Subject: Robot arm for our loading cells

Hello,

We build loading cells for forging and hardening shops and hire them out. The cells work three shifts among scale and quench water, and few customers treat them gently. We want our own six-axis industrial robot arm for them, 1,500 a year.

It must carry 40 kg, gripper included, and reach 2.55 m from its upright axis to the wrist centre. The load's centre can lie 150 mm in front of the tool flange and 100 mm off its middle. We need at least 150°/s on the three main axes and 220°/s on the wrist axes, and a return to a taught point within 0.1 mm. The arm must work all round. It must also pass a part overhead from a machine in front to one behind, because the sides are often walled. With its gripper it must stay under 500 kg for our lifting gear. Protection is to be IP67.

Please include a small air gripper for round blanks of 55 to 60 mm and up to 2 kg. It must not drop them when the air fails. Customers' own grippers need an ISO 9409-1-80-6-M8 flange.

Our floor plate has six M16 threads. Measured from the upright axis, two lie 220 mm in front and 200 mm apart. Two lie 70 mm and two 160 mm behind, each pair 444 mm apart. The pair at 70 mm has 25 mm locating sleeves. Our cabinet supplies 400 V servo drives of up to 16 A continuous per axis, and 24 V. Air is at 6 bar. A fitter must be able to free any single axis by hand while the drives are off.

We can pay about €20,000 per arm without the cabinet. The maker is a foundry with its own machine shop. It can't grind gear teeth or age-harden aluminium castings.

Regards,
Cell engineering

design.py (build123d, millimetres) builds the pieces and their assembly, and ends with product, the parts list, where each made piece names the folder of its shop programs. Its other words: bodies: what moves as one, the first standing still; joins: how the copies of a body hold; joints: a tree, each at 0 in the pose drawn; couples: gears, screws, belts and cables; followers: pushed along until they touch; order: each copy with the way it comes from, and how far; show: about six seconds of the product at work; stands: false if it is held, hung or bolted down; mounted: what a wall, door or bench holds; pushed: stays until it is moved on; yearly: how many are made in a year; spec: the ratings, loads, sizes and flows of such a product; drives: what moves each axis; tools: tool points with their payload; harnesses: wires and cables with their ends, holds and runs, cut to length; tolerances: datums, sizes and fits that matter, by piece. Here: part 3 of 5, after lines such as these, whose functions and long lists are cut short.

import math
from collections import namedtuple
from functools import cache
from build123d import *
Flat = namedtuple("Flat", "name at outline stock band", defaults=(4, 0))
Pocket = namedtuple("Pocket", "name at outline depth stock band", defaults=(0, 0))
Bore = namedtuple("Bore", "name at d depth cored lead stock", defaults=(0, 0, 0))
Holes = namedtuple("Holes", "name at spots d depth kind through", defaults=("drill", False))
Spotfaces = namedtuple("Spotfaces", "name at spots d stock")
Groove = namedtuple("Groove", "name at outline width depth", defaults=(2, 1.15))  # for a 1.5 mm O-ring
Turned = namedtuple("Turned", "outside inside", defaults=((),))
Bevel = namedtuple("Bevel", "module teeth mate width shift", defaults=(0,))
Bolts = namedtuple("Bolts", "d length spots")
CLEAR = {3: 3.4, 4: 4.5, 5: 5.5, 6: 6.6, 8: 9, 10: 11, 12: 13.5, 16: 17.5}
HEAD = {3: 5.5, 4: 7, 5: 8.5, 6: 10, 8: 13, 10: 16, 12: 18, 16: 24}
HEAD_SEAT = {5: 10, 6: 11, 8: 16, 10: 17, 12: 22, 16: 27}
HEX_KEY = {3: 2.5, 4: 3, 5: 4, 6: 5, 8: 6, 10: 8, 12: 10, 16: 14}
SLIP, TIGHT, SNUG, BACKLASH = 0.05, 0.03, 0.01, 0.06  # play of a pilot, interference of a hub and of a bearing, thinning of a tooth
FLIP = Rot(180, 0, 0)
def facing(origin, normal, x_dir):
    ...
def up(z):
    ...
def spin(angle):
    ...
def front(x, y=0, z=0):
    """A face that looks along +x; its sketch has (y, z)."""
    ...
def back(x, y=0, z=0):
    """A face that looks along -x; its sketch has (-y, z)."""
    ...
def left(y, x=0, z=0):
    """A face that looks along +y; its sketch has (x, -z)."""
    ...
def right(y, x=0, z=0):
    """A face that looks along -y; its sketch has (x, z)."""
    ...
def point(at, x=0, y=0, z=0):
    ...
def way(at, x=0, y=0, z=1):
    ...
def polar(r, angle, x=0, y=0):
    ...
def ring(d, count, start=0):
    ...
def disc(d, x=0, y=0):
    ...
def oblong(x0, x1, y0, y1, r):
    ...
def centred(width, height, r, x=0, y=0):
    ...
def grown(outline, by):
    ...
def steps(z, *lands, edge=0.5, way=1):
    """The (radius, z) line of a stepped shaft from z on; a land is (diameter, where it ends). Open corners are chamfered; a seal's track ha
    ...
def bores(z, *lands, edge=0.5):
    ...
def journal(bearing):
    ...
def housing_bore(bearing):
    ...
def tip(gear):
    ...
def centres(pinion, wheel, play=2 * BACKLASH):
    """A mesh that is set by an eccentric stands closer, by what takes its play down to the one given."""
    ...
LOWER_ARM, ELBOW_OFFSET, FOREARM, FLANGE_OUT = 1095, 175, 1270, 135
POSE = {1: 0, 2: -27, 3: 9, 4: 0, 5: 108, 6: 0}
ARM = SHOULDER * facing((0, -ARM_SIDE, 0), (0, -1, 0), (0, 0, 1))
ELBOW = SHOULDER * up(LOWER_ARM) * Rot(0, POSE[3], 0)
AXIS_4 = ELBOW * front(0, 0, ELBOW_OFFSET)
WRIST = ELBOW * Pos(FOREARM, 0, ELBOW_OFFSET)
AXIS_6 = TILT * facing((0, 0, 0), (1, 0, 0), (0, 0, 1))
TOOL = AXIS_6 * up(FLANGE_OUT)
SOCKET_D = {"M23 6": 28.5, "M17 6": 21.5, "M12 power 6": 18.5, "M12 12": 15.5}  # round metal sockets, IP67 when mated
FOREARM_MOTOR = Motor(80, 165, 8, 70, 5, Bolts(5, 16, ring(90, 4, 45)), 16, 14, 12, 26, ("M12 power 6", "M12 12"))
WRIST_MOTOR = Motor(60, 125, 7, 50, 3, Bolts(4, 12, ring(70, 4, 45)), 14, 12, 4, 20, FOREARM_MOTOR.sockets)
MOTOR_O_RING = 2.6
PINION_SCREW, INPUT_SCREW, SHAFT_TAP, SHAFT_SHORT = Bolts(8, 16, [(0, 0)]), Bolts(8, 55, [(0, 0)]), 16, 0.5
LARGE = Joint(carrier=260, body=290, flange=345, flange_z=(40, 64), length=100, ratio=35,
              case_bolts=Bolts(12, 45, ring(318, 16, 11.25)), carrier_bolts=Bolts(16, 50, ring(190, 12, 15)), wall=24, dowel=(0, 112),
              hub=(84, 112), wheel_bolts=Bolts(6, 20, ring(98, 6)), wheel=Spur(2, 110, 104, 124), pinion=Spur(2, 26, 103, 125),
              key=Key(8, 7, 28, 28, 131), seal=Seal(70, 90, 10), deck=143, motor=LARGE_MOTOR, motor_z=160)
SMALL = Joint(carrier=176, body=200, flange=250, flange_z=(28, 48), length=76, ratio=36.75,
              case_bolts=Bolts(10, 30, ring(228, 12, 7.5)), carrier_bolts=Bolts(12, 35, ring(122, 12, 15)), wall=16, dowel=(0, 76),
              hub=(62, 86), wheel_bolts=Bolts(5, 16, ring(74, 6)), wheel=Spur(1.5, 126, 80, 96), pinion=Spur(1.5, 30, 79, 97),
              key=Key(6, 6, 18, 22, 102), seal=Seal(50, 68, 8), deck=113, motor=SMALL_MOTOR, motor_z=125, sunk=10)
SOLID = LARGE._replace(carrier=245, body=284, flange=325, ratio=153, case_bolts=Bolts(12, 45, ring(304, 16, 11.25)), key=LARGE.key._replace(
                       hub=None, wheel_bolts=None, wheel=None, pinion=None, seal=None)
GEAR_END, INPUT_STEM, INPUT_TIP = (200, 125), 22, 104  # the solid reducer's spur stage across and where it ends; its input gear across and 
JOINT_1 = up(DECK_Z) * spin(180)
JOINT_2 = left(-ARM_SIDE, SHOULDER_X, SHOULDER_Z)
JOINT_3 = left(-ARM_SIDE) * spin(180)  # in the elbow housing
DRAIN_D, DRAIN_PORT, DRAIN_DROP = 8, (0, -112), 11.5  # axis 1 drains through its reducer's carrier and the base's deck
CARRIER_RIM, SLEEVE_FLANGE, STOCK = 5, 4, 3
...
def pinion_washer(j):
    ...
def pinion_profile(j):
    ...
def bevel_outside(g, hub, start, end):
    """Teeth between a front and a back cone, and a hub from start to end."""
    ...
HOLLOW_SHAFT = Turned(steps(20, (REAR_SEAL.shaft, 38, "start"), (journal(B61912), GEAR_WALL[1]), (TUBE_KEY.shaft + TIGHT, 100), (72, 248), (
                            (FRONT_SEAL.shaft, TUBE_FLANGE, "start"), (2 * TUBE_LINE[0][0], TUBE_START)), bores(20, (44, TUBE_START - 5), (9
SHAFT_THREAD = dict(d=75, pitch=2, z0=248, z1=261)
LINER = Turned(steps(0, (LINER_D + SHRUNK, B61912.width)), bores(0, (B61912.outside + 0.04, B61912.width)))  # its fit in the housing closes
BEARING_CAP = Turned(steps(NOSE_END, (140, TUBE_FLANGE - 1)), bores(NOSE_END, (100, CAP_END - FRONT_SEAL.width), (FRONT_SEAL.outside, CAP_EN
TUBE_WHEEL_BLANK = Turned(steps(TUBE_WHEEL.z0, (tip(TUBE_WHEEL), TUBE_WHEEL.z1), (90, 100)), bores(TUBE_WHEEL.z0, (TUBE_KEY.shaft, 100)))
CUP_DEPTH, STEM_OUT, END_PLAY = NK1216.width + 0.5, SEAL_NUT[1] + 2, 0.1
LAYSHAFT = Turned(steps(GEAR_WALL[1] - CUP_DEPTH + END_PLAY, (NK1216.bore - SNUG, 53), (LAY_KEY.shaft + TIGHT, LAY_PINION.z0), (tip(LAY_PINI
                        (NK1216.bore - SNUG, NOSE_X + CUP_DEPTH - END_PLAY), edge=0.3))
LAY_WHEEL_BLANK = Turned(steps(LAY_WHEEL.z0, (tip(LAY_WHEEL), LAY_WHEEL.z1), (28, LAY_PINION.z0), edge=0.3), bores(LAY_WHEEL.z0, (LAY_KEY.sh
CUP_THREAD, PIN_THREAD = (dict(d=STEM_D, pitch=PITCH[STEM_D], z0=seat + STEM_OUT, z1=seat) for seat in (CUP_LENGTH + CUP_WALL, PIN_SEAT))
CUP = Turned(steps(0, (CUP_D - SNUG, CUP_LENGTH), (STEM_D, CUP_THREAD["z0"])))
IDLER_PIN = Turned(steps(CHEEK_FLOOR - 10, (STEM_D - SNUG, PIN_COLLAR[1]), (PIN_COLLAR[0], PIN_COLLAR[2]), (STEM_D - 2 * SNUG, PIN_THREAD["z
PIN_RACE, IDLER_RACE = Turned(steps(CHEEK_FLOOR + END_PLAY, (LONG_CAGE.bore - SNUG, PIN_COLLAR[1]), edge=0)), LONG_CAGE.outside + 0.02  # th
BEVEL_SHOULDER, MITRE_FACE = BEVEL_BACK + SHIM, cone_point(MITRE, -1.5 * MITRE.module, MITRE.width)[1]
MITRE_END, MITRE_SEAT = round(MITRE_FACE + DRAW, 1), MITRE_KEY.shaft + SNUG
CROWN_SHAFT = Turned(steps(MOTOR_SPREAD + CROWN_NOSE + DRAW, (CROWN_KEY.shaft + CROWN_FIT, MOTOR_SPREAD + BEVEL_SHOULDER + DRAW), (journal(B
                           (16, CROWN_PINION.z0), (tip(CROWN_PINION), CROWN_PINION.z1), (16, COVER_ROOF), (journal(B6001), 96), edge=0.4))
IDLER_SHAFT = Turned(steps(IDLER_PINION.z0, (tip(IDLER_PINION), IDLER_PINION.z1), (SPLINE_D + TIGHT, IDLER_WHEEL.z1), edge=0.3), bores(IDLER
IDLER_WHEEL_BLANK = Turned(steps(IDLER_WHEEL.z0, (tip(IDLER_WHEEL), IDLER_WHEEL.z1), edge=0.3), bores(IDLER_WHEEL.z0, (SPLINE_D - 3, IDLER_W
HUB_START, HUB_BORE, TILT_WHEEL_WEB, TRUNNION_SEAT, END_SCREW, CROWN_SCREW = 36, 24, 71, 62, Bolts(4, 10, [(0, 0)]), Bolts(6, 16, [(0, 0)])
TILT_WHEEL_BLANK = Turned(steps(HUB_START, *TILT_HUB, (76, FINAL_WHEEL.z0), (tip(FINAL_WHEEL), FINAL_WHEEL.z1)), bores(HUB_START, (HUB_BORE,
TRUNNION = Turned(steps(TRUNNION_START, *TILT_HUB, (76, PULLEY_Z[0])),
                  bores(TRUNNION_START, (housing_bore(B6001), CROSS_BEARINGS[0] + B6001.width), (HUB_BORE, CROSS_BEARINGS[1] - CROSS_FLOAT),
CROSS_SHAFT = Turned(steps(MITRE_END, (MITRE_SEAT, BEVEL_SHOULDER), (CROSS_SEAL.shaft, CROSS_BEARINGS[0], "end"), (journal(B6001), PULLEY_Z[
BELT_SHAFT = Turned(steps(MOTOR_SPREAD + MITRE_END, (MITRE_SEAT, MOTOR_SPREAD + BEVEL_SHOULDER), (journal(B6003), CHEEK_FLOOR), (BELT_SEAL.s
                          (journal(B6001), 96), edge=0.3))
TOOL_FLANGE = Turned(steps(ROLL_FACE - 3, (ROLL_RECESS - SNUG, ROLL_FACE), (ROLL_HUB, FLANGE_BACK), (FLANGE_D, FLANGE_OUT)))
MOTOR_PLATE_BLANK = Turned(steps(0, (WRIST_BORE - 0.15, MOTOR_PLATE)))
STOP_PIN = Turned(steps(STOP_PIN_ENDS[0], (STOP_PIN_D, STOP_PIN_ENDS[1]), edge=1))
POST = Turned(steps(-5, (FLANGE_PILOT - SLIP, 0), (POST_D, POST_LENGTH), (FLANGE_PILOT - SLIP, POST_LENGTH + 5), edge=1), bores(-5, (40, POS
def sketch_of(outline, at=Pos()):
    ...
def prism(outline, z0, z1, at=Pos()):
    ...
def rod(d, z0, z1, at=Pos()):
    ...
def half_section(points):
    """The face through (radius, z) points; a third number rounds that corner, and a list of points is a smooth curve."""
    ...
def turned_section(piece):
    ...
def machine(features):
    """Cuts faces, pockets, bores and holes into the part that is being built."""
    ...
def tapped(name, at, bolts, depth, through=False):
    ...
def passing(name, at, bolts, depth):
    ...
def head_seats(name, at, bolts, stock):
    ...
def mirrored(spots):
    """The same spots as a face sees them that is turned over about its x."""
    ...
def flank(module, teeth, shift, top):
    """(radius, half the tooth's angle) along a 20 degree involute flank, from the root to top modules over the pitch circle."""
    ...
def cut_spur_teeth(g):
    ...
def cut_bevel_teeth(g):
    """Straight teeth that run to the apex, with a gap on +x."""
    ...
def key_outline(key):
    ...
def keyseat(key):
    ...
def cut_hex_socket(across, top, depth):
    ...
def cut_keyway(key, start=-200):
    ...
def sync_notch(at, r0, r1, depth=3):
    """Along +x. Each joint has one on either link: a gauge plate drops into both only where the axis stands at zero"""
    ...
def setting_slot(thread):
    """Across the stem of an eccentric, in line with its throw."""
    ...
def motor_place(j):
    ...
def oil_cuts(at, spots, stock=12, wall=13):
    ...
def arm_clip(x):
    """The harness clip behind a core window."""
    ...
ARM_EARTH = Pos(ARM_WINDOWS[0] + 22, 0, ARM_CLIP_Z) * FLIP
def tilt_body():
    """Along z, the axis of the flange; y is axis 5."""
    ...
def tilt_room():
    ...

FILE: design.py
def tilt_cuts():
    rear, nose, cord = up(TILT_BACK) * FLIP, up(TILT_NOSE), disc(O_RINGS["Hub"][0] + 2)
    cuts = [Flat("lid face", rear, centred(96, 86, 10)), tapped("lid screws", rear, TILT_LID_BOLTS, 9.5),
            Flat("nose face", nose, disc(ROLL_FLANGE[0] + 5), band=28), Bore("reducer pilot", nose, ROLL_PILOT, 6, ROLL_PILOT - 2 * STOCK, lead=0.5), Groove("O-ring groove", nose, disc(O_RINGS["Roll"][0] + 2)),
            tapped("reducer screws", nose, ROLL_BOLTS, TILT_NOSE - TILT_FLANGE + 1, True), sync_notch(nose, 51, 56), *(cut for at in TILT_OIL for cut in oil_cuts(at, [(0, 0)], 4, 10.5))]
    for face in (left(TILT_HALF), right(-TILT_HALF)):
        cuts += [Flat("hub face", face, disc(70)), Bore("hub pilot", face, TILT_PILOT, 15, lead=0.5), Groove("O-ring groove", face, cord), tapped("hub screws", face, TILT_BOLTS, 14.5, True)]
    return cuts + [sync_notch(left(TILT_HALF), 40, 49, 7)]


def make_tilt_housing():
    with BuildPart() as housing:
        add(tilt_body())
        add(tilt_room(), mode=Mode.SUBTRACT)
        machine(tilt_cuts())
    return housing.part


# ---------------------------------------------------------------- Gears and sleeves of the main joints
def sleeve_cuts(j):
    return [passing("flange screws", up(-SLEEVE_FLANGE) * FLIP, sleeve_bolts(j), SLEEVE_FLANGE)]


def make_sleeve(j):
    with BuildPart() as sleeve:
        revolve(turned_section(sleeve_profile(j)), Axis.Z)
        machine(sleeve_cuts(j))
    return sleeve.part


def centre_wheel_cuts(j):
    return [passing("hub screws", up(j.wheel.z0) * FLIP, j.wheel_bolts, (j.wheel.z1 - j.wheel.z0) / 2)]


def make_centre_wheel(j):
    with BuildPart() as wheel:
        revolve(turned_section(centre_wheel_profile(j)), Axis.Z)
        machine(centre_wheel_cuts(j))
        cut_spur_teeth(j.wheel)
    return wheel.part


def keyed_gear(blank, gear, key):
    with BuildPart() as wheel:
        revolve(turned_section(blank), Axis.Z)
        cut_keyway(key)
        (cut_bevel_teeth if isinstance(gear, Bevel) else cut_spur_teeth)(gear)
    return wheel.part


def pinion_shaft(blank, gear, cuts):
    with BuildPart() as shaft:
        revolve(turned_section(blank), Axis.Z)
        machine(cuts)
        cut_spur_teeth(gear)
    return shaft.part


def make_pinion(j):
    """Keyed on the motor's shaft; the end screw and its washer lie in the recess"""
    return keyed_gear(pinion_profile(j), j.pinion, j.key)


# ---------------------------------------------------------------- Axis 4
def hollow_shaft_cuts():
    face, thick = up(TUBE_START), TUBE_START - TUBE_FLANGE
    return [tapped("forearm bolts", face, TUBE_BOLTS, thick, True), Holes("dowel", face, [TUBE_DOWEL], 6, thick, "ream", True), Holes("ways to the cap's screws", face, CAP_BOLTS.spots, 9.5, thick, through=True),
            keyseat(TUBE_KEY), sync_notch(facing((TUBE_LINE[0][0], 0, TUBE_FLANGE), (1, 0, 0), (0, 0, 1)), -1, thick + 1)]


def make_hollow_shaft():
    with BuildPart() as shaft:
        revolve(turned_section(HOLLOW_SHAFT), Axis.Z)
        fillet(shaft.edges().filter_by(GeomType.CIRCLE).sort_by_distance((0, FRONT_SEAL.shaft / 2, TUBE_FLANGE))[0], FLANGE_ROOT)
        machine(hollow_shaft_cuts())
    return shaft.part


def bearing_cap_cuts():
    return [head_seats("screw recesses", up(NOSE_END + 7), CAP_BOLTS, TUBE_FLANGE - NOSE_END - 8), passing("cap screws", up(NOSE_END + 7), CAP_BOLTS, 7), sync_notch(up(TUBE_FLANGE - 1), 62, 72)]


def make_bearing_cap():
    with BuildPart() as cap:
        revolve(turned_section(BEARING_CAP), Axis.Z)
        machine(bearing_cap_cuts())
    return cap.part


def make_bearing_liner():
    """The rear bearing's outer ring slides in it, and a spring behind that ring preloads both bearings."""
    return make_round(*LINER)


def make_tube_wheel():
    return keyed_gear(TUBE_WHEEL_BLANK, TUBE_WHEEL, TUBE_KEY)


def make_layshaft():
    return pinion_shaft(LAYSHAFT, LAY_PINION, [keyseat(LAY_KEY)])


def make_lay_wheel():
    return keyed_gear(LAY_WHEEL_BLANK, LAY_WHEEL, LAY_KEY)


def cup_features():
    return [Bore("needle bearing seat", Pos(CUP_THROW, 0) * FLIP, housing_bore(NK1216), CUP_DEPTH, lead=0.5), setting_slot(CUP_THREAD)]


def make_eccentric_cup():
    """Both cups are turned alike until the mesh has its play, and locked by their nuts."""
    with BuildPart() as cup:
        revolve(turned_section(CUP), Axis.Z)
        machine(cup_features())
    return cup.part


# ---------------------------------------------------------------- Axes 5 and 6
def crown_shaft_cuts():
    return [keyseat(CROWN_KEY), tapped("end screw", up(CROWN_SHAFT.outside[0][1]) * FLIP, CROWN_SCREW, 14.5)]


def make_crown_shaft():
    return pinion_shaft(CROWN_SHAFT, CROWN_PINION, crown_shaft_cuts())


def make_idler_pin():
    """Turned from outside until the meshes have their play; its nut then clamps the collar to the cover."""
    with BuildPart() as pin:
        revolve(turned_section(IDLER_PIN), Axis.Z)
        add(make_round(*PIN_RACE).moved(Pos(PIN_THROW, 0)))
        machine([setting_slot(PIN_THREAD)])
    return pin.part


def idler_spline():
    """The corners of the idler wheel's broached bore, which has the form of the pinion's teeth."""
    g, r = IDLER_PINION, SPLINE_D / 2
    line = flank(g.module, g.teeth, g.shift, r / g.module - g.teeth / 2 - g.shift)
    tooth = [*((radius, -half) for radius, half in line), (r, 0), *line[::-1]]
    return [polar(radius, 360 * k / g.teeth + half) for k in range(g.teeth) for radius, half in tooth]


def make_idler_wheel():
    with BuildPart() as wheel:
        revolve(turned_section(IDLER_WHEEL_BLANK), Axis.Z)
        with BuildSketch(Plane.XY.offset(IDLER_WHEEL.z0)):
            Polygon(*idler_spline(), align=None)
        extrude(amount=IDLER_WHEEL.z1 - IDLER_WHEEL.z0, mode=Mode.SUBTRACT)
        cut_spur_teeth(IDLER_WHEEL)
    return wheel.part


def make_idler_shaft():
    """The pinion's teeth run on, cut down, as the spline onto which the idler wheel is pressed."""
    return pinion_shaft(IDLER_SHAFT, IDLER_TEETH, [])


def hub_cuts(seat):
    return [passing("hub screws", up(seat), TILT_BOLTS, seat - TILT_HALF)]


def make_tilt_wheel():
    with BuildPart() as wheel:
        revolve(turned_section(TILT_WHEEL_BLANK), Axis.Z)
        machine(hub_cuts(TILT_WHEEL_WEB))
        cut_spur_teeth(FINAL_WHEEL)
    return wheel.part


def trunnion_cuts():
    return [head_seats("screw recesses", up(TRUNNION_SEAT), TILT_BOLTS, PULLEY_Z[0] - TRUNNION_SEAT), *hub_cuts(TRUNNION_SEAT)]


def make_trunnion():
    with BuildPart() as trunnion:
        revolve(turned_section(TRUNNION), Axis.Z)
        machine(trunnion_cuts())
    return trunnion.part


def mitre_thread(apex=0):
    return tapped("mitre screw", up(apex + MITRE_END) * FLIP, END_SCREW, 9)


def belt_shaft_cuts():
    return [keyseat(MITRE_KEY._replace(z=MOTOR_SPREAD + MITRE_KEY.z)), keyseat(PULLEY_KEY), mitre_thread(MOTOR_SPREAD)]


def make_belt_shaft():
    with BuildPart() as shaft:
        revolve(turned_section(BELT_SHAFT), Axis.Z)
        machine(belt_shaft_cuts())
    return shaft.part


def cross_shaft_cuts():
    return [keyseat(MITRE_KEY), keyseat(PULLEY_KEY), mitre_thread(), tapped("end screw", up(CROSS_SHAFT.outside[-1][1]), END_SCREW, 9)]


def make_cross_shaft():
    with BuildPart() as shaft:
        revolve(turned_section(CROSS_SHAFT), Axis.Z)
        machine(cross_shaft_cuts())
    return shaft.part


def tool_flange_cuts():
    face, seat = up(FLANGE_OUT), up(HUB_SEAT)
    return [Bore("tool pilot", face, FLANGE_PILOT, 6, lead=0.5), tapped("tool bolts", face, TOOL_BOLTS, FLANGE_OUT - FLANGE_BACK, True), Holes("tool dowel", face, [TOOL_DOWEL], 8, 10, "ream"),
            head_seats("screw recesses", seat, HUB_BOLTS, 7), passing("hub screws", seat, HUB_BOLTS, HUB_SEAT - ROLL_FACE), Holes("hub dowel", up(ROLL_FACE) * FLIP, [HUB_DOWEL], 6, 8.5, "ream"),
            sync_notch(up(FLANGE_BACK) * FLIP, 48, 53)]


def make_tool_flange():
    with BuildPart() as flange:
        revolve(turned_section(TOOL_FLANGE), Axis.Z)
        machine(tool_flange_cuts())
    return flange.part


def motor_plate_cuts():
    face = up(MOTOR_PLATE)
    cuts = [passing("plate screws", face, PLATE_BOLTS, MOTOR_PLATE), Holes("dowel", face, [PLATE_DOWEL], 6, MOTOR_PLATE, "ream", True)]
    for x in (-MOTOR_SPREAD, MOTOR_SPREAD):
        cuts += [Bore("pinion passage", face * Pos(x, 0), PINION_PASSAGE, MOTOR_PLATE + 0.5), Bore("O-ring recess", face * Pos(x, 0), WRIST_MOTOR.pilot + 4, 1.2, PINION_PASSAGE),
                 Bore("motor pilot", face * Pos(x, 0, -1.2), WRIST_MOTOR.pilot, WRIST_MOTOR.spigot, PINION_PASSAGE, lead=0.3), tapped("motor screws", face * Pos(x, 0), WRIST_MOTOR.bolts, 6.1)]
    return cuts


def make_motor_plate():
    with BuildPart() as plate:
        revolve(turned_section(MOTOR_PLATE_BLANK), Axis.Z)
        machine(motor_plate_cuts())
    return plate.part


# ---------------------------------------------------------------- Stops
def stop_pin_cuts():
    return [Holes("pivot", front(STOP_PIN_D / 2), [(0, 0)], STOP_SCREW[0] + 0.5, STOP_PIN_D, "drill", True)]  # loose, so that the slot takes the blow and not the screw


def make_stop_pin():
    with BuildPart() as pin:
        revolve(turned_section(STOP_PIN), Axis.Z)
        machine(stop_pin_cuts())
    return pin.part

def stop_block_cuts():
    return [head_seats("bolt recesses", up(BLOCK_GRIP), BLOCK_BOLTS, BLOCK_HEIGHT - BLOCK_GRIP), passing("case bolts", up(BLOCK_GRIP), BLOCK_BOLTS, BLOCK_GRIP),
            Holes("dowels", FLIP, mirrored(BLOCK_DOWELS.spots), BLOCK_DOWELS.d, BLOCK_DOWEL_DEPTH, "ream"),
            *(Holes("buffer stem", at, [(0, 0)], PAD_STEM[0], 2 * PAD_STEM[1], through=True) for at in BLOCK_ENDS)]


def make_stop_block():
    with BuildPart() as block:
        extrude(sketch_of(BLOCK), amount=BLOCK_HEIGHT)
        machine(stop_block_cuts())
    return block.part


# ---------------------------------------------------------------- Gripper
def post_cuts():
    return [passing("tool bolts", up(POST_LENGTH), TOOL_BOLTS, POST_LENGTH), Holes("dowel", FLIP, [TOOL_DOWEL], 8, 10.5, "ream"),
            Spotfaces("buffer seat", POST_NOSE, [(0, 0)], BUFFER[0] + 2, 2), Holes("buffer thread", POST_NOSE, [(0, 0)], 6, BUFFER[2] + 1, "tap")]


def make_gripper_post():
    with BuildPart() as post:
        revolve(turned_section(POST), Axis.Z)
        machine(post_cuts())
    return post.part


def beam_cuts():
    seat = Pos(GRIPPER_X, 0, BEAM_THICK - GRIPPER_GRIP) * FLIP
    return [Bore("post pilot", FLIP, FLANGE_PILOT, 6, lead=0.5), head_seats("gripper screw recesses", seat, GRIPPER_BOLTS, BEAM_THICK - GRIPPER_GRIP),
            passing("gripper screws", seat, GRIPPER_BOLTS, GRIPPER_GRIP), passing("tool bolts", FLIP, TOOL_BOLTS, BEAM_GRIP),
            head_seats("tool bolt recesses", up(BEAM_GRIP), TOOL_BOLTS, BEAM_THICK - BEAM_GRIP), Bore("gripper pilot", Pos(GRIPPER_X, 0, BEAM_THICK), GRIPPER_PILOT, 4, lead=0.5),
            Holes("clip screw", BEAM_CLIP, [clip_screw(CLIP_BORE["hose"])], 6, 11.5, "tap"), Holes("buffer thread", BEAM_NOSE, [(0, 0)], 6, BUFFER[2] + 1, "tap")]


def make_gripper_beam():
    with BuildPart() as beam:
        extrude(sketch_of(BEAM), amount=BEAM_THICK)
        machine(beam_cuts())
    return beam.part


def finger_cuts():
    return [Pocket("vee", up(FINGER_LENGTH), FINGER_VEE, FINGER_LENGTH - FINGER_WEB), passing("finger screws", FLIP, FINGER_BOLTS, FINGER_WEB)]


def make_finger():
    with BuildPart() as finger:
        extrude(sketch_of(FINGER), amount=FINGER_LENGTH)
        machine(finger_cuts())
    return finger.part


# ---------------------------------------------------------------- Sheet: (outline, openings)
def screw_holes(bolts, x=0, y=0):
    return [disc(CLEAR[bolts.d], x + u, y + v) for u, v in bolts.spots]


HATCH_FLAT = HATCH, [*screw_holes(HATCH_BOLTS), disc(8, 140)]  # with a drain
PANEL_FLAT = PANEL, [*screw_holes(PANEL_BOLTS), centred(*POWER_CUTOUT, 2, *POWER_SOCKET), *screw_holes(POWER_BOLTS, *POWER_SOCKET), disc(5, *EARTH_STUD),
                     *(disc(INLET_D + 0.4, *spot) for spot in (LINK_SOCKET, USER_SOCKET, AIR_INLET))]
PANEL_GASKET_FLAT = PANEL, [*screw_holes(PANEL_BOLTS), PANEL_OPENING]
LID_FLAT = LID, [*screw_holes(LID_BOLTS), *screw_holes(GUARD_BOLTS, GUARD_X), *(disc(BATTERY_STUDS.d, BATTERY_X, y) for _, y in BATTERY_STUDS.spots), *(disc(4.2, BRAKE_X + x, y) for x, y in BRAKE_HOLES),
                 *(disc(BUTTON_D, BRAKE_X + x, y) for x, y in BUTTONS)]
LID_GASKET_FLAT = LID, [*screw_holes(LID_BOLTS), *screw_holes(GUARD_BOLTS, GUARD_X), LID_OPENING]
GUARD_FLAT = centred(26, 212, 6), [*screw_holes(GUARD_BOLTS), *(disc(17, 0, y) for _, y in BUTTONS)]  # keeps a foot or a tool from freeing a brake
TILT_LID_FLAT = centred(88, 78, 9), screw_holes(TILT_LID_BOLTS)
TILT_GASKET_FLAT = TILT_LID_FLAT[0], [*screw_holes(TILT_LID_BOLTS), TILT_ROOM]
CHEEK_GASKET_FLAT = grown(CHEEK, -0.5), [*screw_holes(SIDE_BOLTS), *(disc(6.5, *spot) for spot in SIDE_DOWELS),
                                         [CHEEK_POCKET[0], (*SIDE_BOLTS.spots[7], -9), *IDLER_ROOM, (*SIDE_BOLTS.spots[6], -9)]]
PLATE_GASKET_FLAT = disc(WRIST_BORE - 1), [*screw_holes(PLATE_BOLTS), disc(6.5, *PLATE_DOWEL), centred(97, 36, 14)]
SHOULDER_CAP_FLAT = disc(SHOULDER_HUB.cover), screw_holes(SHOULDER_HUB.bolts)
ELBOW_CAP_FLAT = disc(ELBOW_HUB.cover), screw_holes(ELBOW_HUB.bolts)
SHOULDER_GASKET_FLAT, ELBOW_GASKET_FLAT = ((disc(hub.cover), [*screw_holes(hub.bolts), disc(hub.opening)]) for hub in (SHOULDER_HUB, ELBOW_HUB))


def make_flat(flat, thickness):
    outline, openings = flat
    with BuildPart() as sheet:
        extrude(sketch_of(outline), amount=thickness)
        extrude([sketch_of(opening) for opening in openings], amount=thickness, mode=Mode.SUBTRACT)
    return sheet.part


def make_bracket(length):
    """A foot with two holes, and a long tongue to which the harness is tied."""
    outer = BRACKET_RISE + 2 * SHEET
    with BuildPart() as bracket:
        with BuildSketch(Plane.YZ) as side:
            Polygon((BRACKET_RISE, 0), (outer + 3, 0), (outer + 3, SHEET), (BRACKET_RISE + SHEET, SHEET), (BRACKET_RISE + SHEET, length), (BRACKET_RISE, length), align=None)
            fillet(side.vertices().sort_by_distance((BRACKET_RISE, 0))[0], 2 * SHEET)
            fillet(side.vertices().sort_by_distance((BRACKET_RISE + SHEET, SHEET))[0], SHEET)
        extrude(amount=BRACKET_WIDTH / 2, both=True)
        fillet(bracket.edges().filter_by(Axis.Y).group_by(Axis.Z)[-1], BRACKET_CORNER)
        extrude(sketch_of(oblong(-BRACKET_FOOT[0] / 2, BRACKET_FOOT[0] / 2, outer + 1, BRACKET_FOOT[1], BRACKET_CORNER)), amount=SHEET)
        extrude([sketch_of(hole) for hole in screw_holes(BRACKET_BOLTS)], amount=SHEET, mode=Mode.SUBTRACT)
    return bracket.part


def angle_clip_holes():
    """(x, z) of the clips' screws in the hose bracket."""
    return [point(at, *clip_screw(CLIP_BORE[size]))[::2] for size, at in ANGLE_CLIPS.items()]


def make_hose_bracket():
    t = ANGLE_SHEET
    with BuildPart() as bracket:
        with BuildSketch(Plane.YZ) as side:
            Polygon((0, 0), (ANGLE_FOOT, 0), (ANGLE_FOOT, t), (t, t), (t, ANGLE_LENGTH), (0, ANGLE_LENGTH), align=None)
            fillet(side.vertices().sort_by_distance((0, 0))[0], 2 * t)
            fillet(side.vertices().sort_by_distance((t, t))[0], t)
        extrude(amount=ANGLE_WIDTH / 2, both=True)
        fillet(bracket.edges().filter_by(Axis.Y).group_by(Axis.Z)[-1] + bracket.edges().filter_by(Axis.Z).group_by(Axis.Y)[-1], BRACKET_CORNER)
        extrude([sketch_of(hole) for hole in screw_holes(ANGLE_BOLTS)], amount=t, mode=Mode.SUBTRACT)
        extrude([sketch_of(disc(CLEAR[6], *spot), right(t)) for spot in angle_clip_holes()], amount=t, mode=Mode.SUBTRACT)
    return bracket.part


def make_board(size, holes):
    return make_flat((centred(*size, 2), [disc(BOARD_HOLE, *spot) for spot in holes]), BOARD)


# ---------------------------------------------------------------- Bought units
def make_round(outside, inside=()):
    with BuildPart() as piece:
        revolve(turned_section(Turned(outside, inside)), Axis.Z)
    return piece.part


def make_ring(outside, bore, z0, z1):
    return make_round(steps(z0, (outside, z1), edge=0), bores(z0, (bore, z1), edge=0))


def main_races(j, play):
    """The line along which case and carrier run on each other, on two angular-contact bearings."""
    return (j.carrier + play, 26), (j.carrier - 20 + play, j.length - 22), (j.carrier + play, j.length)


def make_reducer_case(j):
    z0, z1 = j.flange_z
    with BuildPart() as case:
        add(make_round(steps(8, (j.body - SLIP, z0), (j.flange, z1), (j.body - SLIP, j.length), edge=1), bores(8, *main_races(j, 0.04), edge=0)))
        add(make_ring(j.body, j.body - 4.8, z1 + 6, z1 + 10), mode=Mode.SUBTRACT)
        machine([passing("case bolts", up(z1), j.case_bolts, z1 - z0)])
        if j is SMALL:  # the stop block's two dowels slip into the flange, and share its blow
            machine([Spotfaces("bolt recesses", up(z0), j.case_bolts.spots, HEAD_SEAT[j.case_bolts.d], j.sunk), Holes("dowels", BLOCK_SEAT, BLOCK_DOWELS.spots, BLOCK_DOWELS.d + SLIP, z1 - z0, "ream", True)])
    return case.part


def input_races(j, play):
    return (j.hub[1] + 8 + play, j.length - 25), (j.hub[1] + play, j.length)


def make_reducer_carrier(j):
    with BuildPart() as carrier:
        add(make_round(steps(0, *main_races(j, -SLIP), edge=0), bores(0, (j.seal.shaft + 0.1, j.length - 40), *input_races(j, 0.08), edge=0)))
        add(make_ring(j.seal.shaft + 13, j.seal.shaft + 7.6, 0, 1.6), mode=Mode.SUBTRACT)
        machine(carrier_holes(j) + [Holes("dowel", FLIP, mirrored([j.dowel]), 8, 10.5, "ream")])
        if j is LARGE:  # the oil port, and the recess of its O-ring
            add([prism(disc(DRAIN_D, *DRAIN_PORT), 0, j.length), prism(disc(14, *DRAIN_PORT), 0, 1.6)], mode=Mode.SUBTRACT)
    return carrier.part


def carrier_holes(j):
    return [tapped("link bolts", FLIP, j.carrier_bolts, j.carrier_bolts.length - j.wall + 3), *([tapped("sleeve screws", FLIP, sleeve_bolts(j), 10)] if j.seal else [])]


def make_solid_carrier():
    j = SOLID
    with BuildPart() as carrier:
        add(make_round(steps(0, *main_races(j, -SLIP), GEAR_END, edge=0)))
        machine([*carrier_holes(j), Holes("dowel", FLIP, mirrored([j.dowel]), 8, 10.5, "ream"), Bore("room for the input gear", up(GEAR_END[1]), INPUT_STEM + 1, GEAR_END[1] - INPUT_TIP + INPUT_SCREW.d + 2, lead=1)])
    return carrier.part


def make_input_gear():
    """It comes with the solid reducer; a screw through its stem draws it onto the motor's keyed shaft. Its teeth are left out"""
    j = SOLID
    floor, end = pinion_floor(j), j.motor_z - j.motor.shoulder
    with BuildPart() as gear:
        add(make_round(steps(INPUT_TIP, (INPUT_STEM, floor - 6), (j.motor.shaft + 16, end), edge=1), bores(INPUT_TIP, (CLEAR[INPUT_SCREW.d], floor), (j.motor.shaft, end))))
        cut_keyway(j.key, floor)
    return gear.part


def input_holes(j):
    return [tapped("wheel screws", up(j.wheel.z0), j.wheel_bolts, 12)]


def make_reducer_input(j):
    with BuildPart() as hub:
        add(make_round(steps(j.length - 40, *input_races(j, 0), (j.hub[1], j.wheel.z0), (j.hub[0] - SLIP, j.wheel.z0 + 7), edge=0),
                       bores(j.length - 40, (j.seal.shaft + 4, j.wheel.z0 + 7), edge=0)))
        machine(input_holes(j))
    return hub.part


def roll_races(play):
    """Where the output of axis 6's reducer runs in its case, on crossed rollers."""
    return (ROLL_HUB + 6 + play, 96), (ROLL_HUB + 12 + play, 108)


def make_roll_case():
    with BuildPart() as case:
        add(make_round(steps(42, (36, TILT_NOSE - 5), (ROLL_PILOT - SNUG, TILT_NOSE), ROLL_FLANGE, (ROLL_D, ROLL_END)), bores(42, (16.06, 74), *roll_races(0.06), (ROLL_HUB + 0.06, ROLL_END), edge=0)))
        machine([passing("case screws", up(ROLL_FLANGE[1]), ROLL_BOLTS, ROLL_FLANGE[1] - TILT_NOSE)])
    return case.part


def roll_holes():
    return [tapped("hub screws", up(ROLL_FACE), HUB_BOLTS, 11)]


def make_roll_output():
    with BuildPart() as output:
        add(make_round(steps(88, *roll_races(0), (ROLL_HUB, ROLL_FACE), edge=0)))
        machine([*roll_holes(), Bore("pilot", up(ROLL_FACE), ROLL_RECESS, 4, lead=0.5), Holes("dowel", up(ROLL_FACE), [HUB_DOWEL], 6, 8, "ream")])
    return output.part


def make_roll_input():
    with BuildPart() as shaft:
        add(make_round(steps(MITRE_END, (MITRE_SEAT, BEVEL_SHOULDER), (16, 74), (61, 87.9), edge=0.3)))
        machine([keyseat(MITRE_KEY), mitre_thread()])
    return shaft.part


def make_mitre_gear():
    return keyed_gear(Turned(bevel_outside(MITRE, MITRE_HUB, 17.5, BEVEL_BACK), bores(MITRE_FACE, (MITRE_KEY.shaft, BEVEL_BACK), edge=0.3)), MITRE, MITRE_KEY)


def make_crown_wheel():
    teeth, (across, floor) = bevel_outside(CROWN, CROWN_HUB, 15, BEVEL_BACK), CROWN_RECESS
    nose = (CROWN_HUB / 2, CROWN_NOSE), (CROWN_HUB / 2, floor), (across / 2, floor), (across / 2, teeth[0][1])
    return keyed_gear(Turned(nose + teeth, bores(CROWN_NOSE, (CROWN_KEY.shaft, BEVEL_BACK))), CROWN, CROWN_KEY)


def make_motor_bevel(g, start):
    """Its hub has a blind, keyed bore for the motor's shaft."""
    floor = APEX - WRIST_MOTOR.reach - 0.5
    with BuildPart() as gear:
        revolve(turned_section(Turned(bevel_outside(g, 21, start, APEX - WRIST_MOTOR.shoulder))), Axis.Z)
        add(rod(WRIST_KEY.shaft, floor, APEX), mode=Mode.SUBTRACT)
        cut_keyway(WRIST_KEY, floor)
        cut_bevel_teeth(g)
    return gear.part


def make_pulley():
    """It has one flange; the two pulleys face opposite ways."""
    end, edge = PULLEY_Z[1] - BELT_Z, BELT_WIDTH / 2 + 0.5
    with BuildPart() as pulley:
        add(make_round(steps(-end, (17, -edge - 1), (36, -edge), (PULLEY_D, edge + 1), (17, end), edge=0), bores(-end, (journal(B6001) + SNUG, end), edge=0.3)))
        extrude([sketch_of(disc(3.2, *spot), up(-edge)) for spot in ring(PULLEY_D - 1.2, PULLEY_TEETH)], amount=2 * edge + 1, mode=Mode.SUBTRACT)
        cut_keyway(PULLEY_KEY)
    return pulley.part


def make_belt():
    """Its teeth are left out"""
    r = PULLEY_D / 2
    inside = [(0, 0, r), (*ROLLER_AT, -ROLLER_D / 2 - BELT_BACK), (CROWN_X, 0, r)]
    with BuildPart() as belt:
        extrude(sketch_of(grown(inside, BELT_BACK)) - sketch_of(inside), amount=BELT_WIDTH / 2, both=True)
    return belt.part


def roller_races(play):
    return (20 + play, BELT_Z - 3), (23 + play, BELT_Z + 3), (20 + play, BELT_Z + 5.5)


def make_roller_hub():
    """It is swung about its screw to tighten the belt."""
    with BuildPart() as hub:
        add(make_round(steps(CHEEK_FLOOR, *roller_races(0), edge=0)))
        machine([head_seats("screw recess", up(ROLLER_SEAT), ROLLER_BOLT, 10), passing("screw", up(ROLLER_SEAT), ROLLER_BOLT, ROLLER_SEAT - CHEEK_FLOOR)])
    return hub.part


def make_roller():
    return make_round(steps(BELT_Z - 5.5, (ROLLER_D, BELT_Z + 5.5)), bores(BELT_Z - 5.5, *roller_races(0.06), edge=0))


def motor_bays(m):
    """(diameter, from z, to z) of the rooms for stator, brake and resolver."""
    return [(round(d * m.square), -round(z0 * m.length), -round(z1 * m.length)) for d, z0, z1 in ((0.84, 0.56, 0.1), (0.76, 0.78, 0.62), (0.5, 0.93, 0.84))]


def motor_sockets(m):
    """Mouths of the power and the resolver socket: on a terminal box, or in the back of a small motor."""
    if m.square > 100:
        return [left(m.square / 2 + 24, x, -0.7 * m.length) for x in (-22, 22)]
    return [Pos(0, y, -m.length - 8) * FLIP for y in (-10, 11)]


def make_motor_case(m):
    stator, brake, resolver = motor_bays(m)
    with BuildPart() as case:
        extrude(sketch_of(centred(m.square - 2, m.square - 2, m.square / 7), up(stator[1] - 4)), amount=-stator[1] + 4 - m.plate)
        extrude([sketch_of(disc(3.4 * m.bolts.d, 1.06 * x, 1.06 * y), up(stator[1] - 4)) for x, y in m.bolts.spots], amount=m.length, mode=Mode.SUBTRACT)
        extrude([sketch_of(centred(4, m.square / 22, 0.8, m.square / 2 - 1, k * m.square / 9), up(stator[1]) * spin(angle)) for angle in (0, 90, 180, 270) for k in range(-2, 3)],
                amount=stator[2] - stator[1], mode=Mode.SUBTRACT)  # cooling ribs
        extrude(sketch_of(centred(m.square, m.square, 7), up(-m.plate)), amount=m.plate)
        add(make_round(steps(-m.length, (round(0.76 * m.square), brake[1] - 4), (round(0.93 * m.square), stator[1]), edge=2)))
        add(make_round(steps(-1, (m.pilot - SLIP, m.spigot))))
        if m.spigot > 4:
            add(make_ring(m.pilot, m.pilot - 3.2, MOTOR_O_RING - 1.4, MOTOR_O_RING + 1.4), mode=Mode.SUBTRACT)
        if m.square > 100:
            extrude(sketch_of(centred(84, 40, 6), left(m.square / 4, 0, -0.7 * m.length)), amount=m.square / 4 + 10)
        for mouth, plug in zip(motor_sockets(m), m.sockets):
            extrude(sketch_of(disc(SOCKET_D[plug] + 3), mouth), amount=-15)
            extrude(sketch_of(disc(SOCKET_D[plug]), mouth), amount=-2, mode=Mode.SUBTRACT)
        add([rod(*bay) for bay in (stator, brake, resolver)] + [rod(m.shaft + 2.06, resolver[1], stator[1]), rod(m.journal + 0.06, stator[2], m.spigot)], mode=Mode.SUBTRACT)
        machine([passing("flange screws", Pos(), m.bolts, m.plate)])
    return case.part


def make_motor_ring(m, bay):
    """The stator (0), the brake (1) or the resolver (2)."""
    d, z0, z1 = motor_bays(m)[bay]
    return make_ring(d, m.shaft + 4 if bay else 0.5 * m.square + 1, z0, z1 - 1)


def make_motor_rotor(m, key=None, pinion=None, fit=0, holes=()):
    stator, _, resolver = motor_bays(m)
    with BuildPart() as rotor:
        add(make_round(steps(resolver[1] + 1, (m.shaft + 2, stator[1] + 0.1), (m.shaft + 8, stator[1] + 5), (0.5 * m.square, stator[2] - 5), (m.journal + 6, stator[2] - 0.1),
                             (m.journal, m.shoulder), (m.shaft + fit, m.reach), edge=0.3)))
        if key:
            machine([keyseat(key), *holes])
        else:
            teeth = pinion._replace(z0=pinion.z0 - GEAR_WALL[0], z1=pinion.z1 - GEAR_WALL[0])
            add(make_round(steps(m.reach, (8, teeth.z0), (tip(teeth), teeth.z1), edge=0)))
            cut_spur_teeth(teeth)
    return rotor.part


def shaft_tap(m):
    return [tapped("pinion screw", up(m.reach), PINION_SCREW, SHAFT_TAP)]


def make_main_rotor(j):
    return make_motor_rotor(j.motor, j.key._replace(z=j.motor_z - j.key.z), fit=-SNUG, holes=shaft_tap(j.motor))


def race(b, groove, play=0):
    """Balls, rollers and cages are left out"""
    r = (b.bore + 0.32 * (b.outside - b.bore) + play) / 2
    ridge = [(r, b.width / 4), (r + groove, b.width / 2), (r, 3 * b.width / 4)] if groove else []
    return (r, 0), *ridge, (r, b.width)


def make_inner_ring(b, groove=0):
    return make_round(race(b, groove), bores(0, (b.bore, b.width), edge=0.3))


def make_outer_ring(b, groove=0):
    return make_round(steps(0, (b.outside, b.width), edge=0.3), race(b, groove, 0.02 if groove else 0.1))


def make_lip_seal(s):
    """As it sits, with its rubber jacket squeezed to the bore."""
    r, outer, w = s.shaft / 2, (s.outside + TIGHT) / 2, s.width
    with BuildPart() as seal:
        revolve(half_section([(outer, 0), (outer, w), (outer - 1.5, w), (outer - 1.5, 2), (r + 3, 2), (r + 2, w - 1), (r, w - 1), (r, w - 3), (r + 1, 0)]), Axis.Z)
    return seal.part


def make_shim(bore, outside):
    return make_ring(outside - 0.1, bore + 0.1, 0, SHIM)


def make_o_ring(bore, cord):
    with BuildPart() as seal:
        Torus((bore + cord) / 2, cord / 2)
    return seal.part


def make_nose_o_ring():
    path = sketch_of(NOSE_CORD).outer_wire()
    with BuildPart() as seal:
        with BuildSketch(Plane(path @ 0, z_dir=path % 0)):
            Circle(0.75)
        sweep(path=path)
    return seal.part


@cache
def make_screw(d, length):
    with BuildPart() as screw:
        revolve(half_section([(0, -length), (d / 2 - 0.4, -length), (d / 2, 0.4 - length), (d / 2, 0), (HEAD[d] / 2, 0), (HEAD[d] / 2, 0.9 * d), (HEAD[d] / 2 - 0.1 * d, d), (0, d)]), Axis.Z)
        cut_hex_socket(HEX_KEY[d], d, 0.55 * d)
    return screw.part


def make_socket_head(line, across):
    """An oil plug or a shoulder screw."""
    with BuildPart() as screw:
        add(make_round(line))
        cut_hex_socket(across, line[-1][1], 4)
    return screw.part


def make_nut(d, across, height):
    with BuildPart() as nut:
        with BuildSketch():
            RegularPolygon(across / 2, 6, major_radius=False)
            Circle(d / 2, mode=Mode.SUBTRACT)
        extrude(amount=height)
    return nut.part


def make_locknut():
    with BuildPart() as nut:
        add(make_round(((49, -13), (49, -3), (44, 0)), bores(-13, (SHAFT_THREAD["d"], 0), edge=0)))
        with PolarLocations(49, 4):
            Box(7, 8, 30, mode=Mode.SUBTRACT)
    return nut.part


def make_diamond_pin(d, length):
    """The shank, below z = 0, is pressed in; the head is relieved to two lands on y"""
    land, ridge = d / 12, 0.4 * d
    with BuildPart() as diamond:
        add(make_round(steps(-length / 2, (d + 2 * SNUG, 0), (d - 2 * SNUG, length / 2))))
        with BuildSketch():
            Circle(d)
            Polygon((ridge, 0), (land, d / 2), (-land, d / 2), (-ridge, 0), (-land, -d / 2), (land, -d / 2), align=None, mode=Mode.SUBTRACT)
        extrude(amount=length, mode=Mode.SUBTRACT)
    return diamond.part


def make_key(key):
    with BuildPart() as bar:
        extrude(sketch_of(key_outline(key)), amount=key.height)
    return bar.part


def make_p_clip(bore):
    x, y = clip_screw(bore)
    eye = front(0, 0, clip_height(bore))
    with BuildPart() as clip:
        extrude(sketch_of(oblong(-7, 7, 0, y + 7, 3)), amount=SHEET)
        extrude(sketch_of(disc(2 * clip_height(bore) - 0.4), eye), amount=8, both=True)
        extrude([sketch_of(disc(bore), eye), sketch_of(disc(CLEAR[6], x, y))], amount=8, both=True, mode=Mode.SUBTRACT)
    return clip.part


def make_hose_strap(r):
    with BuildPart() as strap:
        extrude([sketch_of(disc(2 * r + 4)), sketch_of(disc(STRAP_EYE + 6, *strap_eye(r)))], amount=6, both=True)
        extrude([sketch_of(disc(2 * r)), sketch_of(disc(STRAP_EYE, *strap_eye(r)))], amount=6, both=True, mode=Mode.SUBTRACT)
    return strap.part


def make_power_socket():
    with BuildPart() as socket:
        extrude(sketch_of(centred(140, 43, 4)), amount=4)
        extrude(sketch_of(centred(120, 43, 4)), amount=29)
        extrude(sketch_of(centred(POWER_CUTOUT[0] - 1, POWER_CUTOUT[1] - 1, 2)), amount=-INLET_DEPTH)
        extrude(sketch_of(centred(POWER_CUTOUT[0] - 1, POWER_CUTOUT[1] - 1, 2), up(29)), amount=-14, mode=Mode.SUBTRACT)
        extrude([sketch_of(disc(2.5, *pin), up(15)) for pin in POWER_PINS], amount=10)
        extrude([sketch_of(hole) for hole in screw_holes(POWER_BOLTS)], amount=4, mode=Mode.SUBTRACT)
    return socket.part


def make_inlet(d, length, mouth, through=0):
    """A round socket or coupling that a nut holds in sheet."""
    with BuildPart() as inlet:
        add([make_round(steps(-INLET_DEPTH, (INLET_D, 0), (d, length))), make_nut(mouth, INLET_D + 7, 4)])
        add([rod(mouth, length - 10, length)] + [rod(through or 1, -INLET_DEPTH, length)] * bool(through), mode=Mode.SUBTRACT)
    return inlet.part


def make_damper():
    """A cap over a stop post."""
    across, top = STOP_POST
    return make_round(steps(6, (DAMPER_D, top + DAMPER_FLOOR), edge=1), ((across / 2 + 1, 6), (across / 2, top), (CLEAR[8] / 2, top), (CLEAR[8] / 2, top + DAMPER_FLOOR)))


def make_buffer():
    return make_round(steps(-BUFFER[2], (6, 0), BUFFER[:2]))


def make_elbow_damper():
    """The reducer, the collar and the lower arm shut it in on all sides, so that it stiffens before it could burst."""
    with BuildPart() as pad:
        extrude(sketch_of(centred(*PAD[:2], 2)), amount=PAD[2])
        extrude(sketch_of(disc(PAD_STEM[0] + TIGHT)), amount=-PAD_STEM[1])
    return pad.part


def make_standoff():
    with BuildPart() as standoff:
        add(rod(4.2, 0, STANDOFF))
        add(rod(3, 2, STANDOFF), mode=Mode.SUBTRACT)
    return standoff.part


def make_spacer():
    with BuildPart() as spacer:
        add([make_nut(3, 5.5, SPACER), rod(3, -6, 2)])
    return spacer.part


def make_battery():
    with BuildPart() as pack:
        extrude(sketch_of(centred(20, 96, 4)), amount=3)
        extrude(sketch_of(centred(38, 68, 5)), amount=22)
        extrude([sketch_of(hole) for hole in screw_holes(BATTERY_STUDS)], amount=3, mode=Mode.SUBTRACT)
    return pack.part


def make_valve():
    with BuildPart() as valve:
        extrude(sketch_of(centred(*VALVE[:2], 3)), amount=VALVE[2])
        for name, port in VALVE_PORTS.items():
            extrude(sketch_of(disc(14), port), amount=-VALVE_NIPPLE)
            extrude(sketch_of(disc((TOOL_HOSE_D if name in ("open", "shut") else HOSE_D) + 0.4), port), amount=-HOSE_IN, mode=Mode.SUBTRACT)
        extrude([sketch_of(hole) for hole in screw_holes(VALVE_BOLTS)], amount=VALVE[2], mode=Mode.SUBTRACT)
    return valve.part


def jaw_section(play=0):
    """The T in which the gripper's jaws slide."""
    top = GRIPPER_LENGTH
    half = [(13 + play, top - 16 - play), (13 + play, top - 7 + play), (8 + play, top - 7 + play), (8 + play, top + 1)]
    return Face(Wire.make_polygon([(0, y, z) for y, z in half] + [(0, -y, z) for y, z in half[::-1]]))


def gripper_holes():
    return [tapped("gripper screws", FLIP, GRIPPER_BOLTS, 12)]


def make_gripper_body():
    with BuildPart() as body:
        add(make_round(steps(-3, (GRIPPER_PILOT - SLIP, 0), (GRIPPER_D, GRIPPER_LENGTH), edge=1)))
        extrude(jaw_section(0.05), amount=GRIPPER_D, both=True, mode=Mode.SUBTRACT)
        add([prism(*CHECK_VALVE), rod(*CHECK_VENT)])
        for port in GRIPPER_PORTS:
            add(rod(13, -22, 0, port))  # push-in fitting
            extrude(sketch_of(disc(TOOL_HOSE_D + 0.4), port), amount=-HOSE_IN, mode=Mode.SUBTRACT)
        machine(gripper_holes())
    return body.part


def jaw_holes():
    return [tapped("finger screws", up(GRIPPER_LENGTH + 1), FINGER_BOLTS, 11)]


def make_gripper_jaw():
    with BuildPart() as jaw:
        extrude(jaw_section().moved(Pos(FINGER_GAP, 0)), amount=GRIPPER_D / 2 + 4, dir=(1, 0, 0))
        machine(jaw_holes())
    return jaw.part


# ---------------------------------------------------------------- Places
def meshed(gear, angle, toward, mate):
    """How far a gear is turned whose mate stands at that angle; toward is the way from the mate to it."""
    return toward + 180 + 180 / gear.teeth - (angle - toward) * mate.teeth / gear.teeth


def bevel_meshed(at, gear, mate_at):
    """The place of a bevel gear, turned until it meshes with the mate at that place."""
    own, other = (math.degrees(math.atan2(*way(a.inverse() * b)[1::-1])) for a, b in ((at, mate_at), (mate_at, at)))
    return at * spin(own + (180 + other * gear.mate) / gear.teeth)


def radial(spot, centre=(0, 0)):
    """A place whose x points away from the centre."""
    return Pos(*spot) * spin(math.degrees(math.atan2(spot[1] - centre[1], spot[0] - centre[0])))


Main = namedtuple("Main", "size case carrier motor pinion case_body carrier_body")


def main_joint(j, case, carrier, motor_turn, *bodies):
    pinion = case * Pos(centres(j.pinion, j.wheel), 0) * spin(meshed(j.pinion, 0, 0, j.wheel)) if j.wheel else case
    return Main(j, case, carrier, case * motor_place(j) * FLIP * spin(motor_turn), pinion, *bodies)


MAIN = {1: main_joint(LARGE, JOINT_1, JOINT_1, 0, "frame", "base"), 2: main_joint(SOLID, JOINT_2, ARM * FLIP, 90, "frame", "lower arm"),
        3: main_joint(SMALL, ELBOW * JOINT_3, ARM * Pos(LOWER_ARM, 0) * FLIP, -90, "elbow", "lower arm")}
FIRST, SECOND, THIRD = MAIN.values()
BIG, HOLLOW = (FIRST, SECOND), {1: FIRST, 3: THIRD}
PINION_ENDS = {n: m.pinion * up(pinion_floor(m.size)) * FLIP for n, m in HOLLOW.items()}

LAY_TURN = meshed(LAY_PINION, 0, LAY_ANGLE, TUBE_WHEEL)
LAY = AXIS_4 * Pos(*LAY_AT) * spin(LAY_TURN)
MOTOR_4 = AXIS_4 * Pos(*MOTOR_4_AT, GEAR_WALL[0])
ROTOR_4 = MOTOR_4 * spin(meshed(MOTOR_4_PINION, LAY_TURN, MOTOR_4_ANGLE, LAY_WHEEL))
CUPS = [AXIS_4 * Pos(*CUP_AT) * spin(LAY_ANGLE + 90) * at for at in (up(GEAR_WALL[1]) * FLIP, up(NOSE_X))]
LEFT, RIGHT = SIDES = WRIST * left(0), WRIST * right(0)
WRIST_MOTORS = [WRIST * front(MOTOR_PLATE_X - MOTOR_PLATE, y) for y in (MOTOR_SPREAD, -MOTOR_SPREAD)]
IDLER_TURN = meshed(IDLER_PINION, POSE[5] - 90, IDLER_ANGLE, FINAL_WHEEL)
IDLER, PIN = LEFT * Pos(*IDLER_AT) * spin(IDLER_TURN), LEFT * Pos(*PIN_AT) * spin(PIN_TURN)
CROWN_AXLE, BELT_AXLE = LEFT * Pos(CROWN_X, 0) * spin(meshed(CROWN_PINION, IDLER_TURN, CROWN_ANGLE, IDLER_WHEEL)), RIGHT * Pos(CROWN_X, 0)
CROWN_AT, ROLL_INPUT, ROLLER = CROWN_AXLE * up(MOTOR_SPREAD), bevel_meshed(AXIS_6, MITRE, RIGHT), RIGHT * Pos(*ROLLER_AT)
MITRES = BELT_AXLE * up(MOTOR_SPREAD), RIGHT, ROLL_INPUT
MOTOR_BEVELS = [bevel_meshed(at * up(APEX) * FLIP, gear, mate) for at, gear, mate in zip(WRIST_MOTORS, (MOTOR_BEVEL, MITRE), (CROWN_AT, MITRES[0]))]
WRIST_ROTORS = [at * up(APEX) * FLIP for at in MOTOR_BEVELS]
PLATE = WRIST * back(MOTOR_PLATE_X)
BRACKETS = [*(ELBOW * at for at in ELBOW_BRACKETS), PLATE * up(MOTOR_PLATE)]
PANEL_FACE, LID_FACE = PANEL_AT * up(GASKET + SHEET), LID_AT * up(GASKET + SHEET)
PANEL_BACK, BATTERY_AT = up(-SHEET) * FLIP, LID_AT * Pos(BATTERY_X, 0, GASKET) * FLIP
BRAKE_BOARD_AT, MEASURING_BOARD_AT = LID_FACE * Pos(BRAKE_X, 0, -STANDOFF - BOARD), BOARD_FLOOR * up(SPACER)
SHOULDER_CAP, ELBOW_CAP = (ARM * Pos(hub.x, 0, hub.top) for hub in (SHOULDER_HUB, ELBOW_HUB))
SMALL_NUTS = [*(PANEL_FACE * Pos(*POWER_SOCKET) * Pos(*spot) * PANEL_BACK for spot in POWER_BOLTS.spots), *(BATTERY_AT * Pos(*spot, 3) for spot in BATTERY_STUDS.spots)]
GRIPPER = TOOL * Pos(GRIPPER_X, 0, POST_LENGTH + BEAM_THICK)
HOSE_CLIP = TOOL * up(POST_LENGTH) * BEAM_CLIP
LOOP_CLIPS, ELBOW_CLIPS = (DECK_CLIP, ARM * LOOP_CLIP), {size: ELBOW * ANGLE_AT * at for size, at in ANGLE_CLIPS.items()}
COVER_SEATS = ELBOW * front(SEAM_X - COVER_LUG) * FLIP
JAWS = (GRIPPER, GRIPPER * spin(180))
ELBOW_CASE = THIRD.case * up(SMALL.flange_z[0]) * FLIP
STOP_BLOCK = THIRD.case * BLOCK_SEAT
END_WASHER, SHAFT_ENDS = (16, 4.3, 0, 2), {**{f"mitre {k}": at * up(MITRE_FACE) * FLIP for k, at in enumerate(MITRES, 1)}, "pulley": RIGHT * up(PULLEY_Z[1])}
CROWN_WASHER, CROWN_END = (24, 6.4, 0, 3), CROWN_AT * up(CROWN_NOSE) * FLIP
TILT_LID, TILT_WHEEL = AXIS_6 * up(TILT_BACK - OIL_GASKET) * FLIP, AXIS_6 * right(0)
EARTH_POST = PANEL_FACE * Pos(*EARTH_STUD) * FLIP

# Each ring or group of screws: the body it rides on, its size and pattern, and the face under its heads.
SCREWS = {
    **{f"case {n}": (m.case_body, m.size.case_bolts, m.case * up(m.size.flange_z[0]) * FLIP) for n, m in enumerate(BIG, 1)},
    "case 3": ("elbow", SMALL.case_bolts._replace(spots=mirrored(SMALL.case_bolts.spots[:4] + SMALL.case_bolts.spots[6:])), ELBOW_CASE * up(-SMALL.sunk)),
    "stop block": ("elbow", BLOCK_BOLTS, STOP_BLOCK * up(BLOCK_GRIP)),
    "dampers": ("frame", Bolts(8, 16, SHOULDER_DAMPERS), SHOULDER_FACE * up(STOP_POST[1] + DAMPER_FLOOR)),
    **{f"carrier {n}": (m.carrier_body, m.size.carrier_bolts, m.carrier * up(-m.size.wall) * FLIP) for n, m in MAIN.items()},
    **{f"sleeve {n}": (m.carrier_body, sleeve_bolts(m.size), m.carrier * up(-SLEEVE_FLANGE) * FLIP) for n, m in HOLLOW.items()},
    **{f"wheel {n}": (f"input {n}", m.size.wheel_bolts, m.case * up((m.size.wheel.z0 + m.size.wheel.z1) / 2)) for n, m in HOLLOW.items()},
    **{f"motor {n}": (m.case_body, m.size.motor.bolts, m.motor * up(-m.size.motor.plate) * FLIP) for n, m in MAIN.items()},
    **{f"pinion {n}": (f"rotor {n}", PINION_SCREW, PINION_ENDS[n] * up(pinion_washer(m.size)[3])) for n, m in HOLLOW.items()},
    "pinion 2": ("rotor 2", INPUT_SCREW, SECOND.pinion * up(INPUT_TIP) * FLIP),
    "motor 4": ("elbow", FOREARM_MOTOR.bolts, MOTOR_4 * up(-FOREARM_MOTOR.plate) * FLIP),
    **{f"motor {n}": ("forearm", WRIST_MOTOR.bolts, at * up(-WRIST_MOTOR.plate) * FLIP) for n, at in enumerate(WRIST_MOTORS, 5)},
    **{f"cover {k}": ("forearm", SIDE_BOLTS, side * up(SIDE_SEAT)) for k, side in enumerate(SIDES, 1)},
    "hatch": ("base", HATCH_BOLTS, up(HATCH_Z - SHEET) * FLIP),
    "panel": ("base", PANEL_BOLTS, PANEL_FACE),
    "lid": ("base", LID_BOLTS, LID_FACE),
    "power socket": ("base", POWER_BOLTS, PANEL_FACE * Pos(*POWER_SOCKET, 4)),
    "guard": ("base", GUARD_BOLTS, LID_FACE * Pos(GUARD_X, 0, GUARD)),
    "arm earth": ("lower arm", Bolts(5, 10, [(0, 0)]), ARM * ARM_EARTH * up(EARTH_LUG)),
    "measuring board": ("base", Bolts(3, 6, MEASURING_HOLES), MEASURING_BOARD_AT * up(BOARD)),
    "brake board": ("base", Bolts(3, 6, BRAKE_HOLES), BRAKE_BOARD_AT * FLIP),
    **{name: (body, Bolts(6, 12, [clip_screw(CLIP_BORE[size])]), at * up(SHEET)) for name, body, size, at in (
        ("base clip", "base", "base", BASE_CLIP), ("frame clip", "frame", "frame", FRAME_CLIP), ("hose clip", "flange", "hose", HOSE_CLIP),
        *((f"arm clip {k}", "lower arm", "arm", ARM * arm_clip(x)) for k, x in enumerate(ARM_WINDOWS, 1)),
        ("deck clip", "frame", "loop", LOOP_CLIPS[0]), ("loop clip", "lower arm", "loop", LOOP_CLIPS[1]), ("conduit clip", "lower arm", "conduit", ARM * CONDUIT_CLIP))},
    "hose bracket": ("elbow", ANGLE_BOLTS, ELBOW * ANGLE_AT * up(ANGLE_SHEET)),
    **{f"elbow {size} clip": ("elbow", Bolts(6, 16, [clip_screw(CLIP_BORE[size])]), at * up(SHEET)) for size, at in ELBOW_CLIPS.items()},
    "shoulder cap": ("lower arm", SHOULDER_HUB.bolts, SHOULDER_CAP * up(GASKET + SHEET)),
    "elbow cap": ("lower arm", ELBOW_HUB.bolts, ELBOW_CAP * up(GASKET + SHEET)),
    "nose": ("elbow", NOSE_BOLTS, AXIS_4 * up(NOSE_SEAT + HARD_WASHER[3])),
    "bearing cap": ("elbow", CAP_BOLTS, AXIS_4 * up(NOSE_END + 7)),
    "elbow cover": ("elbow", COVER_BOLTS._replace(spots=mirrored(COVER_BOLTS.spots)), COVER_SEATS * up(COVER_WASHER[3])),
    **{f"bracket {k}": ("elbow", BRACKET_BOLTS, at * up(SHEET)) for k, at in enumerate(BRACKETS[:2], 1)},
    "valve": ("elbow", VALVE_BOLTS, ELBOW * VALVE_AT * up(VALVE[2])),
    "forearm": ("forearm", TUBE_BOLTS, AXIS_4 * up(TUBE_SEAT + HARD_WASHER[3])),
    "wrist": ("forearm", WRIST_BOLTS, AXIS_4 * up(WRIST_X - WRIST_FLANGE[1] - HARD_WASHER[3]) * FLIP),
